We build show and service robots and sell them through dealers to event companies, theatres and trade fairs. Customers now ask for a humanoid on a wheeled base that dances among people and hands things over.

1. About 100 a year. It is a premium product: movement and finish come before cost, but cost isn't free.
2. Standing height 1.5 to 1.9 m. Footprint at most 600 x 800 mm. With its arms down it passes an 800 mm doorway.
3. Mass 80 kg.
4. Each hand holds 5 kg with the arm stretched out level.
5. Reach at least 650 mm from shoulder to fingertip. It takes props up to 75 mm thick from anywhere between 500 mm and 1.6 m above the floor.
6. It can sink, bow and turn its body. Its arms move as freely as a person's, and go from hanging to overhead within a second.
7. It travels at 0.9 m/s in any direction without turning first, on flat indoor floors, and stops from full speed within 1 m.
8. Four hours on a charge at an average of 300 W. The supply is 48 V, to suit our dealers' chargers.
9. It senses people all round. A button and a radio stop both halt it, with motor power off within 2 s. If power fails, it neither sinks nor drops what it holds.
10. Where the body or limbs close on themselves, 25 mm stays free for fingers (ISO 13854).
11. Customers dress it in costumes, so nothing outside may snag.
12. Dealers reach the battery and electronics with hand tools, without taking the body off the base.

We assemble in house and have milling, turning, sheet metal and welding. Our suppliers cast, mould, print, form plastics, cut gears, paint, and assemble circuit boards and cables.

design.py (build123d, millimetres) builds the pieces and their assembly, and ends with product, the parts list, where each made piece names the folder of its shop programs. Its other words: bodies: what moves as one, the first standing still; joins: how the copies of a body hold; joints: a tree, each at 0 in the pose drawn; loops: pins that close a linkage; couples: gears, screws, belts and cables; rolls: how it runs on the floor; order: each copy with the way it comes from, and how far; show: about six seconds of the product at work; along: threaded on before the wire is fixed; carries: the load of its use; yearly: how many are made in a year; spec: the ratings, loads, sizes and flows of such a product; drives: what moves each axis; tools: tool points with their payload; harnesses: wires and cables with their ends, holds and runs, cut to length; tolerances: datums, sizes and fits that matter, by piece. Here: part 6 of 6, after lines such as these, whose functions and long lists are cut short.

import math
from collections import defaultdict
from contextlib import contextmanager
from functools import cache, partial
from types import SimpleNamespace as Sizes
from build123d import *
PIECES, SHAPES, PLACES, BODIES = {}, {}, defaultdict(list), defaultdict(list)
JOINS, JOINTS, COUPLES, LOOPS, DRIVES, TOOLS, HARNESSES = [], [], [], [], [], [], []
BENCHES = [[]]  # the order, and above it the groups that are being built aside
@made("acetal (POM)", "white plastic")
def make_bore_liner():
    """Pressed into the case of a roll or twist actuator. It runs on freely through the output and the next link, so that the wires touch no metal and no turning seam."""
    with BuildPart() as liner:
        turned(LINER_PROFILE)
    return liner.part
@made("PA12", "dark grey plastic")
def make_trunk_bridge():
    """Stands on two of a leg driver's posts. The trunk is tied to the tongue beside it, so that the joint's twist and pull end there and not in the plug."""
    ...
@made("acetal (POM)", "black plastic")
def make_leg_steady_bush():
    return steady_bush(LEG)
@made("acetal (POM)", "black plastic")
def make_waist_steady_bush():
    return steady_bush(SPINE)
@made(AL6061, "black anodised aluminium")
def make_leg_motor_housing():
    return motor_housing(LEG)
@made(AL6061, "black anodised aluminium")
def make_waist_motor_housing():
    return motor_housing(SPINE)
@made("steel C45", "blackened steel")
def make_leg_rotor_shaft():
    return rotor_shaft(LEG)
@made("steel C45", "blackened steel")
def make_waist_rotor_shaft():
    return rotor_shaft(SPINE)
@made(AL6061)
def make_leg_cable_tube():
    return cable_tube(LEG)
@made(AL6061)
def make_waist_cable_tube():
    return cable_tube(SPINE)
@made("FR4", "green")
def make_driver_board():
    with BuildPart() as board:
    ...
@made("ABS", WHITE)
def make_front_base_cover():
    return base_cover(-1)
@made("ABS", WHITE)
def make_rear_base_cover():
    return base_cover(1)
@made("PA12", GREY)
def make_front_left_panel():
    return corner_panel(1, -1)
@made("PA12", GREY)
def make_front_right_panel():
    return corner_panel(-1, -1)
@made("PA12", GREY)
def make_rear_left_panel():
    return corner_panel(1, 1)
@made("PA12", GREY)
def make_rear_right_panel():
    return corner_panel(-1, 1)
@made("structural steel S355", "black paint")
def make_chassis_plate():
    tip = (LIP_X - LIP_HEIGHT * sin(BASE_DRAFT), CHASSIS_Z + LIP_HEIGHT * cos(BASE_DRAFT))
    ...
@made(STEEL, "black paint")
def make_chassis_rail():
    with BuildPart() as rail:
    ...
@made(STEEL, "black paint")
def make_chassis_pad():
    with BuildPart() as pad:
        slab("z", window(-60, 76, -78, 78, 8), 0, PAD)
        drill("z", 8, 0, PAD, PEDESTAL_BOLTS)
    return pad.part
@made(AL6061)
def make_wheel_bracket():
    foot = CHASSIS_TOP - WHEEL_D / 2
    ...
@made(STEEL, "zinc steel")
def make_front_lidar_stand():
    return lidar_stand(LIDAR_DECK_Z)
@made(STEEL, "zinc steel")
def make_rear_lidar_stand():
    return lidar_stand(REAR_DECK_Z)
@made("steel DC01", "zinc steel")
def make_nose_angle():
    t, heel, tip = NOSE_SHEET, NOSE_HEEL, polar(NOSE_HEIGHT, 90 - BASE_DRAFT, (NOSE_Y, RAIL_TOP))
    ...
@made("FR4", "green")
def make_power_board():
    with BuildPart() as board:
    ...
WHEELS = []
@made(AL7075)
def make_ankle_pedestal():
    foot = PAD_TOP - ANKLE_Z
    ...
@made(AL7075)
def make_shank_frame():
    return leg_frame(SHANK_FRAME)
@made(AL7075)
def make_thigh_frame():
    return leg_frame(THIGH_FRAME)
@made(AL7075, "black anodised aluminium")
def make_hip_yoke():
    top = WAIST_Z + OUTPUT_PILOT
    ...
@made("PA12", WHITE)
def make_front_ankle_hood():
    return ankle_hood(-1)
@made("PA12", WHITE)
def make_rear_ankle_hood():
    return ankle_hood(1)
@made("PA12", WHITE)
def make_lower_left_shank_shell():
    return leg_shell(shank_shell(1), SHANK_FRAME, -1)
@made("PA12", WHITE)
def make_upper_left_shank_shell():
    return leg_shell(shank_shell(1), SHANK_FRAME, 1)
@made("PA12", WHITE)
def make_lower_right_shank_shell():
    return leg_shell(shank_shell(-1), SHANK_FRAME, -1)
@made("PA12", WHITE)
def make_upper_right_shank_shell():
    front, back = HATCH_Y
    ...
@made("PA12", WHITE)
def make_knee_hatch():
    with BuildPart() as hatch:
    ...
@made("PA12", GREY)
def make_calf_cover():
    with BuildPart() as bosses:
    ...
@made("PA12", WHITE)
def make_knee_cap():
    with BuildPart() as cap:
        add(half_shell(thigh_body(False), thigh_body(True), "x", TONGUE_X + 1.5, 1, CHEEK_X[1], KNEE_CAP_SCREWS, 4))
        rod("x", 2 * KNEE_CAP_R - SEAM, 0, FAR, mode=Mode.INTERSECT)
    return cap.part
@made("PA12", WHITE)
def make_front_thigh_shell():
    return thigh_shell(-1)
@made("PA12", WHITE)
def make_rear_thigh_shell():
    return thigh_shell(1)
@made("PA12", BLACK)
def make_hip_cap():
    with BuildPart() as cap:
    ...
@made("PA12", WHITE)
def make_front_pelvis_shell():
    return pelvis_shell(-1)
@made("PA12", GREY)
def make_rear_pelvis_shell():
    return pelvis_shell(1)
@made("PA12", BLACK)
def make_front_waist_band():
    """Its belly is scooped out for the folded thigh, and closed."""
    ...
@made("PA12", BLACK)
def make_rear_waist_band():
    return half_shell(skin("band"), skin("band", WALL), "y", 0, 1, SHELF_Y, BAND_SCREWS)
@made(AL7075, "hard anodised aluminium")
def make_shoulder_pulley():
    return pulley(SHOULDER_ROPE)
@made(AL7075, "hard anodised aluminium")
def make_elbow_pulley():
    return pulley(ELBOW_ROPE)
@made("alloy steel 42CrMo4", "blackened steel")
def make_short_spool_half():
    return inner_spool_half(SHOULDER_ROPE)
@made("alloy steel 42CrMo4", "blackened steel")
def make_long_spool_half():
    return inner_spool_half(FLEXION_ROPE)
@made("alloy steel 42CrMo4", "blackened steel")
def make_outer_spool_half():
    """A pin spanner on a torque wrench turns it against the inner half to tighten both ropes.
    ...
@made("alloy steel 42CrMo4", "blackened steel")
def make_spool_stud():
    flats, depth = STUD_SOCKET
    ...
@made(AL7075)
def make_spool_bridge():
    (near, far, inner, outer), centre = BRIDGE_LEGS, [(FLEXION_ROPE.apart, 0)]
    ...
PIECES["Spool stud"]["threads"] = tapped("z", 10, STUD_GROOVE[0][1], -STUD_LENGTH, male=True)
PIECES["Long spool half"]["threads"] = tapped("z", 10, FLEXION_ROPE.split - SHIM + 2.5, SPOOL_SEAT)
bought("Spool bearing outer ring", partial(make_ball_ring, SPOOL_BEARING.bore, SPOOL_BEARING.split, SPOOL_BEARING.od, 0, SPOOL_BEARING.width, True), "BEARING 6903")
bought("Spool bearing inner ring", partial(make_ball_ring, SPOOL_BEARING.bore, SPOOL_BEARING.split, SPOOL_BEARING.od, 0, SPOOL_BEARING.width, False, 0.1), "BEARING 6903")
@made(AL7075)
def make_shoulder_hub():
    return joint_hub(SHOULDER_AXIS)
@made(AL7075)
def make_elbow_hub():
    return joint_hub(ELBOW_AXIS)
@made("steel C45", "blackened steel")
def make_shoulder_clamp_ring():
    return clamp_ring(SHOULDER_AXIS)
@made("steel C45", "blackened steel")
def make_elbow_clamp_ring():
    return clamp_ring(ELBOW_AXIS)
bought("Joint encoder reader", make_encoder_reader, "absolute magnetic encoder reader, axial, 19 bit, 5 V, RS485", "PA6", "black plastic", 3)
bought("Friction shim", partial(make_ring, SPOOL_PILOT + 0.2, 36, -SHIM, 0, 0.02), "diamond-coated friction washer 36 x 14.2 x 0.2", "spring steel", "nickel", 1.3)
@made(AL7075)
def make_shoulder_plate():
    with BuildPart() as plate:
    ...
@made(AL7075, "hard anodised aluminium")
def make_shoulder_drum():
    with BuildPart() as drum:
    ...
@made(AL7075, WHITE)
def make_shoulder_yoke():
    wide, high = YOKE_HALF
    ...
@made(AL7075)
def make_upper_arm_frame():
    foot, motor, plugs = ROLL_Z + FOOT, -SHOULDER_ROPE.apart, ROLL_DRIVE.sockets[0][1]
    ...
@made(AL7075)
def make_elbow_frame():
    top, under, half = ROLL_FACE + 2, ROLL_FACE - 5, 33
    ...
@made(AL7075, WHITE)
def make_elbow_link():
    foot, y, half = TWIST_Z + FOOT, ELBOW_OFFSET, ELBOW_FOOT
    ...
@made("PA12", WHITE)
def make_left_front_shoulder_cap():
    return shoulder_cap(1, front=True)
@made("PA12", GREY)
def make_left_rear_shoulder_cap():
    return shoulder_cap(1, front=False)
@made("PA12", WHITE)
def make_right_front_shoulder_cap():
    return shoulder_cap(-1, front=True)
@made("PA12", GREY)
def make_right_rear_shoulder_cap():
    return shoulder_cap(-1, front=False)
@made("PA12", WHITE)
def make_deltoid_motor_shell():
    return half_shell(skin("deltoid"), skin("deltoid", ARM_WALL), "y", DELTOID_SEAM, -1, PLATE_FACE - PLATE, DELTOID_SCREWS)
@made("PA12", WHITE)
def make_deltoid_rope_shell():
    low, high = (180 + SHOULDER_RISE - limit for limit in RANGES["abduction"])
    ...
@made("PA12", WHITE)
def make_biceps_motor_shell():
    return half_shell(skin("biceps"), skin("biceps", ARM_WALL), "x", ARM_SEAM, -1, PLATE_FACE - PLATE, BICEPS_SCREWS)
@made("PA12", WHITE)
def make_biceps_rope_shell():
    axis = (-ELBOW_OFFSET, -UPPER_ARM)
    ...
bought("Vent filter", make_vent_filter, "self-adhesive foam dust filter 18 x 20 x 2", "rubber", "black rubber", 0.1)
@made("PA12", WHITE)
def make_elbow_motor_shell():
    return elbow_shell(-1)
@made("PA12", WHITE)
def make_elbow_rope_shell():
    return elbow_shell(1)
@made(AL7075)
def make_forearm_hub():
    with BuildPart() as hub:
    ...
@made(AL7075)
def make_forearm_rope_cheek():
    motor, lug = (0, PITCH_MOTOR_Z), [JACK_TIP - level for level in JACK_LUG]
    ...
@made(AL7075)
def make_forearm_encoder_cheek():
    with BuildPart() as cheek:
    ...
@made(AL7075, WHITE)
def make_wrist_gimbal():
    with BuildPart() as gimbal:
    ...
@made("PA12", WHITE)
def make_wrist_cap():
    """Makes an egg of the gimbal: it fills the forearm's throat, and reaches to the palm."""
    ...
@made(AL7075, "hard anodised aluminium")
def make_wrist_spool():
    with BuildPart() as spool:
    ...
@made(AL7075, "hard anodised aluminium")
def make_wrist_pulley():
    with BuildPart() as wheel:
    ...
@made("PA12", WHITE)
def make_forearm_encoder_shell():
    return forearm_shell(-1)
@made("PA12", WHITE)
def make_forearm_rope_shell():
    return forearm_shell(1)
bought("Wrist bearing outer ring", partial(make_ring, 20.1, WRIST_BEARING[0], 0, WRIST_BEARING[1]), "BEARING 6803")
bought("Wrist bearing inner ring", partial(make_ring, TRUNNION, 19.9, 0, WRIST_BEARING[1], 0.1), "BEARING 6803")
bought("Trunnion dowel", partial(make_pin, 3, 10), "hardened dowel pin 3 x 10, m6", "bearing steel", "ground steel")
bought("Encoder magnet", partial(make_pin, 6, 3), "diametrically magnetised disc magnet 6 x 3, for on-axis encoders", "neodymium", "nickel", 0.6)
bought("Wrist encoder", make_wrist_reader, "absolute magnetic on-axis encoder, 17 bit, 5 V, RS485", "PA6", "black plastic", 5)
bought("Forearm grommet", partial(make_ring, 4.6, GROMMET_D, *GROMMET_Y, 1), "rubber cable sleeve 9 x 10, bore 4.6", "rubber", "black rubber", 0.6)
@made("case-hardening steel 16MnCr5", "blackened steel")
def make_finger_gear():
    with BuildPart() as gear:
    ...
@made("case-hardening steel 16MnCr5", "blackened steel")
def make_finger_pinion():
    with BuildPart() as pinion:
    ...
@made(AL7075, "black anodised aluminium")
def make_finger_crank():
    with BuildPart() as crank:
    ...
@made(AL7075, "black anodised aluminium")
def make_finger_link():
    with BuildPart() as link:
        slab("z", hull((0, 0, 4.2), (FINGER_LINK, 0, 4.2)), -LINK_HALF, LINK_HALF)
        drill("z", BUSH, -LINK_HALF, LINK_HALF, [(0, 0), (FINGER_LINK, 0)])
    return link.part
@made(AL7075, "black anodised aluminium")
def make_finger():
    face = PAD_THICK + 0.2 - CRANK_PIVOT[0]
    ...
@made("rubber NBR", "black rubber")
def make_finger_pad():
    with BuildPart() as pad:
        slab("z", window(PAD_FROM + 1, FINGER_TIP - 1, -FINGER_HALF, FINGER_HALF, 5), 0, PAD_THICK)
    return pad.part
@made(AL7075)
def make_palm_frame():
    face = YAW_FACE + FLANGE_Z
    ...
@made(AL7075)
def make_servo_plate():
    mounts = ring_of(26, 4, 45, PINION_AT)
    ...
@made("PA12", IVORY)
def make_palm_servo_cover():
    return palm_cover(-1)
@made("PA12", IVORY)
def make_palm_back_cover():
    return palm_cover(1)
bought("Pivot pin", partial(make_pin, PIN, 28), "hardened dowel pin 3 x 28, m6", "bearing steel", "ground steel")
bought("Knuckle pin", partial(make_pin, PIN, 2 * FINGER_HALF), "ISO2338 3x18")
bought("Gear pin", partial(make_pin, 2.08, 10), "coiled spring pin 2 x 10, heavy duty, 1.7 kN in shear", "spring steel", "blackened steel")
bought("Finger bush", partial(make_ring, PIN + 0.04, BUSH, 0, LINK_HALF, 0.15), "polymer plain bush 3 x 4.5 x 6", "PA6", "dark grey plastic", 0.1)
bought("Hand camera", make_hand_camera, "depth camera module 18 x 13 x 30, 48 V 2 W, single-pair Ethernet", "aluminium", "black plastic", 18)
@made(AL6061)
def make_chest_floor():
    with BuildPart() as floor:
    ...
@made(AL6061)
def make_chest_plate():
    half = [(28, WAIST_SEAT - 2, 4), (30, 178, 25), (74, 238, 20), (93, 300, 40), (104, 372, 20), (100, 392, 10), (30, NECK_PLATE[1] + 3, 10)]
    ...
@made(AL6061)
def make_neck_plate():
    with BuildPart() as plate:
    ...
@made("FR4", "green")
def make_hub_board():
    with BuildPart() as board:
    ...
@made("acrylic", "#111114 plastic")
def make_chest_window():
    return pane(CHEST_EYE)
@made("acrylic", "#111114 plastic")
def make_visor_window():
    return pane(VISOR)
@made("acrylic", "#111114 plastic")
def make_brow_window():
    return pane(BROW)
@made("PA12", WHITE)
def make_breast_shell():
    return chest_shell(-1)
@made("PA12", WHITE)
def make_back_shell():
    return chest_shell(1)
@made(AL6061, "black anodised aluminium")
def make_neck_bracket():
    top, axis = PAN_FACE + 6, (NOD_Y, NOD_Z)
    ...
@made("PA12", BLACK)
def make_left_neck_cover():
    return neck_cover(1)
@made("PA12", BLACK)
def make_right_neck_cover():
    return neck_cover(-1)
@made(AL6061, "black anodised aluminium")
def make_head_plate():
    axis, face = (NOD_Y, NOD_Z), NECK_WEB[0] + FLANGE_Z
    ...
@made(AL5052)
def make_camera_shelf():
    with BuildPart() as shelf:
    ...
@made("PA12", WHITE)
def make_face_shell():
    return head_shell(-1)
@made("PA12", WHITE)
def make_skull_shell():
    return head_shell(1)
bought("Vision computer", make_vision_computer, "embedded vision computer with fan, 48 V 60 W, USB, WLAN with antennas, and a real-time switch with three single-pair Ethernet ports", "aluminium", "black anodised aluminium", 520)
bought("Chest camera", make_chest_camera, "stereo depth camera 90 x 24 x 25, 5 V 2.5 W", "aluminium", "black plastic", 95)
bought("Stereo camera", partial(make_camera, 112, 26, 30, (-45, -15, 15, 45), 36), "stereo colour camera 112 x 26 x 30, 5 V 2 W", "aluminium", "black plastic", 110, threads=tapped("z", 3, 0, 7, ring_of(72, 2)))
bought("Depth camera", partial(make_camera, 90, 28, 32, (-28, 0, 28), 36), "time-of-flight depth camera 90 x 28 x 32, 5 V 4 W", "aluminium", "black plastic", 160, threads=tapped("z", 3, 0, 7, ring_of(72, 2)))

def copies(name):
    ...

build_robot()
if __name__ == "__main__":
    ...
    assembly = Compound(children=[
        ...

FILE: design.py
        *copies("Right hand wheel hub"),  # Right hand wheel hub
        *copies("Front lidar stand"),  # Front lidar stand
        *copies("Lidar"),  # Lidar
        *copies("Button screw M3x8"),  # Button screw M3x8
        *copies("Button screw M4x8"),  # Button screw M4x8
        *copies("Rear lidar stand"),  # Rear lidar stand
        *copies("Standoff M3x10"),  # Standoff M3x10
        *copies("Power board"),  # Power board
        *copies("Button screw M3x6"),  # Button screw M3x6
        *copies("Motion controller"),  # Motion controller
        *copies("Battery"),  # Battery
        *copies("Deck pad"),  # Deck pad
        *copies("Standoff M4x75"),  # Standoff M4x75
        *copies("Deck buffer"),  # Deck buffer
        *copies("Brake resistor"),  # Brake resistor
        *copies("Ankle pedestal"),  # Ankle pedestal
        *copies("Cap screw M8x20"),  # Cap screw M8x20
        *copies("Cable clip 8.5"),  # Cable clip 8.5
        *copies("Nose angle"),  # Nose angle
        *copies("Front base cover"),  # Front base cover
        *copies("Panel insert"),  # Panel insert
        *copies("Sonar"),  # Sonar
        *copies("Panel nut M16"),  # Panel nut M16
        *copies("Rear base cover"),  # Rear base cover
        *copies("Stop button"),  # Stop button
        *copies("Panel nut M22"),  # Panel nut M22
        *copies("Charge socket"),  # Charge socket
        *copies("Power button"),  # Power button
        *copies("Front left panel"),  # Front left panel
        *copies("Front right panel"),  # Front right panel
        *copies("Rear left panel"),  # Rear left panel
        *copies("Rear right panel"),  # Rear right panel
        *copies("Leg reducer housing"),  # Leg reducer housing
        *copies("Leg reducer output"),  # Leg reducer output
        *copies("Leg reducer input"),  # Leg reducer input
        *copies("Leg rotor shaft"),  # Leg rotor shaft
        *copies("Leg motor rotor"),  # Leg motor rotor
        *copies("Leg bearing outer ring"),  # Leg bearing outer ring
        *copies("Leg bearing inner ring"),  # Leg bearing inner ring
        *copies("Leg motor housing"),  # Leg motor housing
        *copies("Leg motor stator"),  # Leg motor stator
        *copies("Cap screw M5x30"),  # Cap screw M5x30
        *copies("Leg brake body"),  # Leg brake body
        *copies("Leg brake disc"),  # Leg brake disc
        *copies("Button screw M3x16"),  # Button screw M3x16
        *copies("Gap shim 28"),  # Gap shim 28
        *copies("Leg rotor encoder ring"),  # Leg rotor encoder ring
        *copies("Standoff M3x22"),  # Standoff M3x22
        *copies("Front ankle hood"),  # Front ankle hood
        *copies("Rear ankle hood"),  # Rear ankle hood
        *copies("Shank frame"),  # Shank frame
        *copies("Cap screw M5x12"),  # Cap screw M5x12
        *copies("Leg cable tube"),  # Leg cable tube
        *copies("Gap shim 25"),  # Gap shim 25
        *copies("Leg output encoder ring"),  # Leg output encoder ring
        *copies("Leg steady bush"),  # Leg steady bush
        *copies("Driver board"),  # Driver board
        *copies("Trunk bridge"),  # Trunk bridge
        *copies("Lower left shank shell"),  # Lower left shank shell
        *copies("Upper left shank shell"),  # Upper left shank shell
        *copies("Thigh frame"),  # Thigh frame
        *copies("Hip cap"),  # Hip cap
        *copies("Hip yoke"),  # Hip yoke
        *copies("Chest floor"),  # Chest floor
        *copies("Waist reducer housing"),  # Waist reducer housing
        *copies("Waist reducer output"),  # Waist reducer output
        *copies("Waist reducer input"),  # Waist reducer input
        *copies("Waist rotor shaft"),  # Waist rotor shaft
        *copies("Cap screw M3x12"),  # Cap screw M3x12
        *copies("Waist motor rotor"),  # Waist motor rotor
        *copies("Waist bearing outer ring"),  # Waist bearing outer ring
        *copies("Waist bearing inner ring"),  # Waist bearing inner ring
        *copies("Waist motor housing"),  # Waist motor housing
        *copies("Waist motor stator"),  # Waist motor stator
        *copies("Cap screw M3x25"),  # Cap screw M3x25
        *copies("Waist brake body"),  # Waist brake body
        *copies("Waist brake disc"),  # Waist brake disc
        *copies("Gap shim 18.5"),  # Gap shim 18.5
        *copies("Waist rotor encoder ring"),  # Waist rotor encoder ring
        *copies("Waist cable tube"),  # Waist cable tube
        *copies("Gap shim 16"),  # Gap shim 16
        *copies("Waist output encoder ring"),  # Waist output encoder ring
        *copies("Waist steady bush"),  # Waist steady bush
        *copies("Chest plate"),  # Chest plate
        *copies("Standoff M4x10"),  # Standoff M4x10
        *copies("Hub board"),  # Hub board
        *copies("Standoff M4x35"),  # Standoff M4x35
        *copies("Chest camera"),  # Chest camera
        *copies("Button screw M6x12"),  # Button screw M6x12
        *copies("Shoulder plate"),  # Shoulder plate
        *copies("Shoulder bearing outer ring"),  # Shoulder bearing outer ring
        *copies("Shoulder bearing inner ring"),  # Shoulder bearing inner ring
        *copies("Shoulder clamp ring"),  # Shoulder clamp ring
        *copies("Cap screw M3x10"),  # Cap screw M3x10
        *copies("Shoulder actuator case"),  # Shoulder actuator case
        *copies("Shoulder actuator output"),  # Shoulder actuator output
        *copies("Long spool half"),  # Long spool half
        *copies("Dowel 4x10"),  # Dowel 4x10
        *copies("Rope anchor 6x7"),  # Rope anchor 6x7
        *copies("Cap screw M5x10"),  # Cap screw M5x10
        *copies("Friction shim"),  # Friction shim
        *copies("Outer spool half"),  # Outer spool half
        *copies("Spool stud"),  # Spool stud
        *copies("Shoulder drum"),  # Shoulder drum
        *copies("Shoulder hub"),  # Shoulder hub
        *copies("Cap screw M4x25"),  # Cap screw M4x25
        *copies("Shoulder encoder ring"),  # Shoulder encoder ring
        *copies("Joint encoder reader"),  # Joint encoder reader
        *copies("Cap screw M2x6"),  # Cap screw M2x6
        *copies("Shoulder rope"),  # Shoulder rope
        *copies("Spool bridge"),  # Spool bridge
        *copies("Spool bearing outer ring"),  # Spool bearing outer ring
        *copies("Spool bearing inner ring"),  # Spool bearing inner ring
        *copies("Button screw M4x12"),  # Button screw M4x12
        *copies("Neck plate"),  # Neck plate
        *copies("Pan servo case"),  # Pan servo case
        *copies("Pan servo output"),  # Pan servo output
        *copies("Vision computer"),  # Vision computer
        *copies("Neck bracket"),  # Neck bracket
        *copies("Bore bush 2.7 and 10"),  # Bore bush 2.7 and 10
        *copies("Nod servo case"),  # Nod servo case
        *copies("Nod servo output"),  # Nod servo output
        *copies("Button screw M3x10"),  # Button screw M3x10
        *copies("Head plate"),  # Head plate
        *copies("Cable clip 7"),  # Cable clip 7
        *copies("Camera shelf"),  # Camera shelf
        *copies("Stereo camera"),  # Stereo camera
        *copies("Depth camera"),  # Depth camera
        *copies("Right neck cover"),  # Right neck cover
        *copies("Left neck cover"),  # Left neck cover
        *copies("Lower right shank shell"),  # Lower right shank shell
        *copies("Upper right shank shell"),  # Upper right shank shell
        *copies("Knee hatch"),  # Knee hatch
        *copies("Tapping screw 2.9x9.5"),  # Tapping screw 2.9x9.5
        *copies("Calf cover"),  # Calf cover
        *copies("Front thigh shell"),  # Front thigh shell
        *copies("Tapping screw 2.9x16"),  # Tapping screw 2.9x16
        *copies("Rear thigh shell"),  # Rear thigh shell
        *copies("Knee cap"),  # Knee cap
        *copies("Front pelvis shell"),  # Front pelvis shell
        *copies("Front waist band"),  # Front waist band
        *copies("Rear pelvis shell"),  # Rear pelvis shell
        *copies("Rear waist band"),  # Rear waist band
        *copies("Dowel 5x12"),  # Dowel 5x12
        *copies("Shoulder yoke"),  # Shoulder yoke
        *copies("Cap screw M5x20"),  # Cap screw M5x20
        *copies("Shoulder wire grip"),  # Shoulder wire grip
        *copies("Shoulder pulley"),  # Shoulder pulley
        *copies("Upper arm frame"),  # Upper arm frame
        *copies("Roll actuator case"),  # Roll actuator case
        *copies("Roll actuator output"),  # Roll actuator output
        *copies("Bore liner"),  # Bore liner
        *copies("Tie saddle"),  # Tie saddle
        *copies("Short spool half"),  # Short spool half
        *copies("Button screw M10x16"),  # Button screw M10x16
        *copies("Elbow frame"),  # Elbow frame
        *copies("Elbow bearing outer ring"),  # Elbow bearing outer ring
        *copies("Elbow bearing inner ring"),  # Elbow bearing inner ring
        *copies("Elbow clamp ring"),  # Elbow clamp ring
        *copies("Elbow actuator case"),  # Elbow actuator case
        *copies("Elbow actuator output"),  # Elbow actuator output
        *copies("Elbow link"),  # Elbow link
        *copies("Twist actuator case"),  # Twist actuator case
        *copies("Twist actuator output"),  # Twist actuator output
        *copies("Button screw M3x12"),  # Button screw M3x12
        *copies("Elbow wire grip"),  # Elbow wire grip
        *copies("Elbow pulley"),  # Elbow pulley
        *copies("Rope anchor 6x5.5"),  # Rope anchor 6x5.5
        *copies("Elbow hub"),  # Elbow hub
        *copies("Elbow encoder ring"),  # Elbow encoder ring
        *copies("Elbow rope"),  # Elbow rope
        *copies("Forearm hub"),  # Forearm hub
        *copies("Forearm rope cheek"),  # Forearm rope cheek
        *copies("Dowel 4x12"),  # Dowel 4x12
        *copies("Wrist actuator case"),  # Wrist actuator case
        *copies("Wrist actuator output"),  # Wrist actuator output
        *copies("Wrist gimbal"),  # Wrist gimbal
        *copies("Wrist bearing outer ring"),  # Wrist bearing outer ring
        *copies("Wrist bearing inner ring"),  # Wrist bearing inner ring
        *copies("Trunnion dowel"),  # Trunnion dowel
        *copies("Encoder magnet"),  # Encoder magnet
        *copies("Wrist cap"),  # Wrist cap
        *copies("Forearm encoder cheek"),  # Forearm encoder cheek
        *copies("Wrist spool"),  # Wrist spool
        *copies("Dowel 3x8"),  # Dowel 3x8
        *copies("Rope anchor 4x3.6"),  # Rope anchor 4x3.6
        *copies("Cap screw M3x8"),  # Cap screw M3x8
        *copies("Wrist pulley"),  # Wrist pulley
        *copies("Wrist rope"),  # Wrist rope
        *copies("Wrist encoder"),  # Wrist encoder
        *copies("Forearm rope shell"),  # Forearm rope shell
        *copies("Forearm grommet"),  # Forearm grommet
        *copies("Forearm encoder shell"),  # Forearm encoder shell
        *copies("Palm frame"),  # Palm frame
        *copies("Pivot pin"),  # Pivot pin
        *copies("Finger crank"),  # Finger crank
        *copies("Finger gear"),  # Finger gear
        *copies("Gear pin"),  # Gear pin
        *copies("Finger bush"),  # Finger bush
        *copies("Finger link"),  # Finger link
        *copies("Finger"),  # Finger
        *copies("Knuckle pin"),  # Knuckle pin
        *copies("Finger pad"),  # Finger pad
        *copies("Servo plate"),  # Servo plate
        *copies("Gripper servo case"),  # Gripper servo case
        *copies("Gripper servo output"),  # Gripper servo output
        *copies("Finger pinion"),  # Finger pinion
        *copies("Cap screw M2x12"),  # Cap screw M2x12
        *copies("Hand camera"),  # Hand camera
        *copies("Palm servo cover"),  # Palm servo cover
        *copies("Palm back cover"),  # Palm back cover
        *copies("Deltoid motor shell"),  # Deltoid motor shell
        *copies("Deltoid rope shell"),  # Deltoid rope shell
        *copies("Left front shoulder cap"),  # Left front shoulder cap
        *copies("Left rear shoulder cap"),  # Left rear shoulder cap
        *copies("Biceps motor shell"),  # Biceps motor shell
        *copies("Biceps rope shell"),  # Biceps rope shell
        *copies("Elbow motor shell"),  # Elbow motor shell
        *copies("Elbow rope shell"),  # Elbow rope shell
        *copies("Vent filter"),  # Vent filter
        *copies("Right front shoulder cap"),  # Right front shoulder cap
        *copies("Right rear shoulder cap"),  # Right rear shoulder cap
        *copies("Face shell"),  # Face shell
        *copies("Tapping screw 2.9x13"),  # Tapping screw 2.9x13
        *copies("Visor window"),  # Visor window
        *copies("Brow window"),  # Brow window
        *copies("Skull shell"),  # Skull shell
        *copies("Breast shell"),  # Breast shell
        *copies("Chest window"),  # Chest window
        *copies("Back shell"),  # Back shell
    ])

# Supply: a 48 V, 29 Ah pack feeds the power board.
#   VDRIVE, 48 V, 6 A on average, 40 A fuse: through two electronic switches in series. It reaches each wheel actuator (4 A fuse) by the wheel harnesses.
#   VM, behind a slow 20 A fuse on VDRIVE: the trunk, 4 A on each of its five supply wires. The controller holds it under that, or under 45 A for the half second of a fast move.
#     It reaches the three leg drivers and the hub board, and by a spur from there the waist's driver (each with motor lead, both encoder discs, brake lead on 1 A).
#     From the hub, bus leads take it to each arm's four large actuators (15 A), to its twist and wrist actuators, gripper and camera (5 A), and to the neck servos (2 A).
#     The controller holds each of these branches under its fuse. Joint encoders plug into their actuators. Over 57 V a chopper dumps VDRIVE into the brake resistor, 325 W.
#   VAUX, 48 V, 3 A, not switched: motion controller (which feeds the lidars 12 V and the sonars 5 V), the driver boards' logic, and the vision computer with its fan (cameras, 5 V).
# Stop, category 1: the radio stop and the stop button break two loops. The controller at once ramps all axes down (the base from 1.5 m/s at 0.13 g, half of what tips it) and closes the brakes.
#   Whatever it does, each loop's capacitor lets its switch open after 1.5 s. VDRIVE comes back only on a reset, and only if both switches were seen open.
#   If the supply itself fails, every brake but the neck's, which has none, closes; those of the wheels slip at 0.1 g.
product = {
    "name": "Astribot S1 wheeled humanoid",
    "yearly": 100,
    "pieces": PIECES,
    "bodies": dict(BODIES),
    "joins": JOINS,
    # Each range is that of its axis alone. The controller also keeps the links apart (bent fully back, the wrist yaws only 15 degrees each way)
    # and the centre of mass between the wheels, by 100 or more while it drives (a straight leg can't lean far forward)
    "joints": JOINTS,
    "loops": LOOPS,
    "couples": COUPLES,
    "drives": DRIVES,
    "tools": TOOLS,
    "carries": [{"on": [tool["on"]], "newtons": 49} for tool in TOOLS],
    "rolls": {"along": [0, -1, 0], "wheels": WHEELS},  # the rollers spin on their pins, so the base also runs sideways and turns on the spot
    "harnesses": HARNESSES,
    "tolerances": {"together": [["Forearm hub", "Forearm rope cheek"], ["Forearm hub", "Forearm encoder cheek"], ["Shoulder pulley", "Shoulder yoke"]]},  # their dowel holes are finish-reamed as a pair
    "order": BENCHES[0],
    "show": [
        {"move": {"roll": 250, "ankle": -25, "knee": 40, "hip": -15, "left abduction": 60, "right abduction": 60, "left elbow": -40, "right elbow": -70, "nod": -15,
                  "left jaws": -50, "right jaws": -50}, "seconds": 1.4},
        {"move": {"ankle": 5, "knee": -15, "hip": 10, "waist": 55, "pan": 30, "nod": 0, "left flexion": 80, "left abduction": 25, "left roll": 30, "left twist": 70, "left pitch": 30,
                  "right flexion": -30, "right abduction": 30, "right elbow": -10, "right yaw": -60, "left jaws": 0}, "seconds": 1.4},
        {"move": {"ankle": -20, "knee": 35, "hip": -15, "waist": -35, "pan": -30, "left flexion": -40, "left roll": 0, "left elbow": 20, "left twist": 0, "left pitch": 0, "left yaw": 60,
                  "right flexion": 100, "right roll": -35, "right elbow": -65, "right twist": -70, "right pitch": 35, "right yaw": 0, "right jaws": 0, "left jaws": -50}, "seconds": 1.4},
        {"move": {"roll": 100, "ankle": 0, "knee": -20, "hip": 38, "waist": 18, "pan": 0, "nod": 30, "left flexion": -10, "right flexion": 8, "left abduction": 45, "right abduction": 45,
                  "left elbow": -30, "left yaw": 0, "right roll": 0, "right twist": 0, "right pitch": 0, "right jaws": -50}, "seconds": 1.2},
        {"move": {"roll": 0, "knee": 0, "hip": 0, "waist": 0, "nod": 0, "left flexion": 0, "right flexion": 0, "left abduction": 0, "right abduction": 0, "left elbow": 0, "right elbow": 0,
                  "left jaws": 0, "right jaws": 0}, "seconds": 1.1}],
    "spec": {"grams": 80000, "volts": 48, "watts": 300, "run_hours": 4},
}
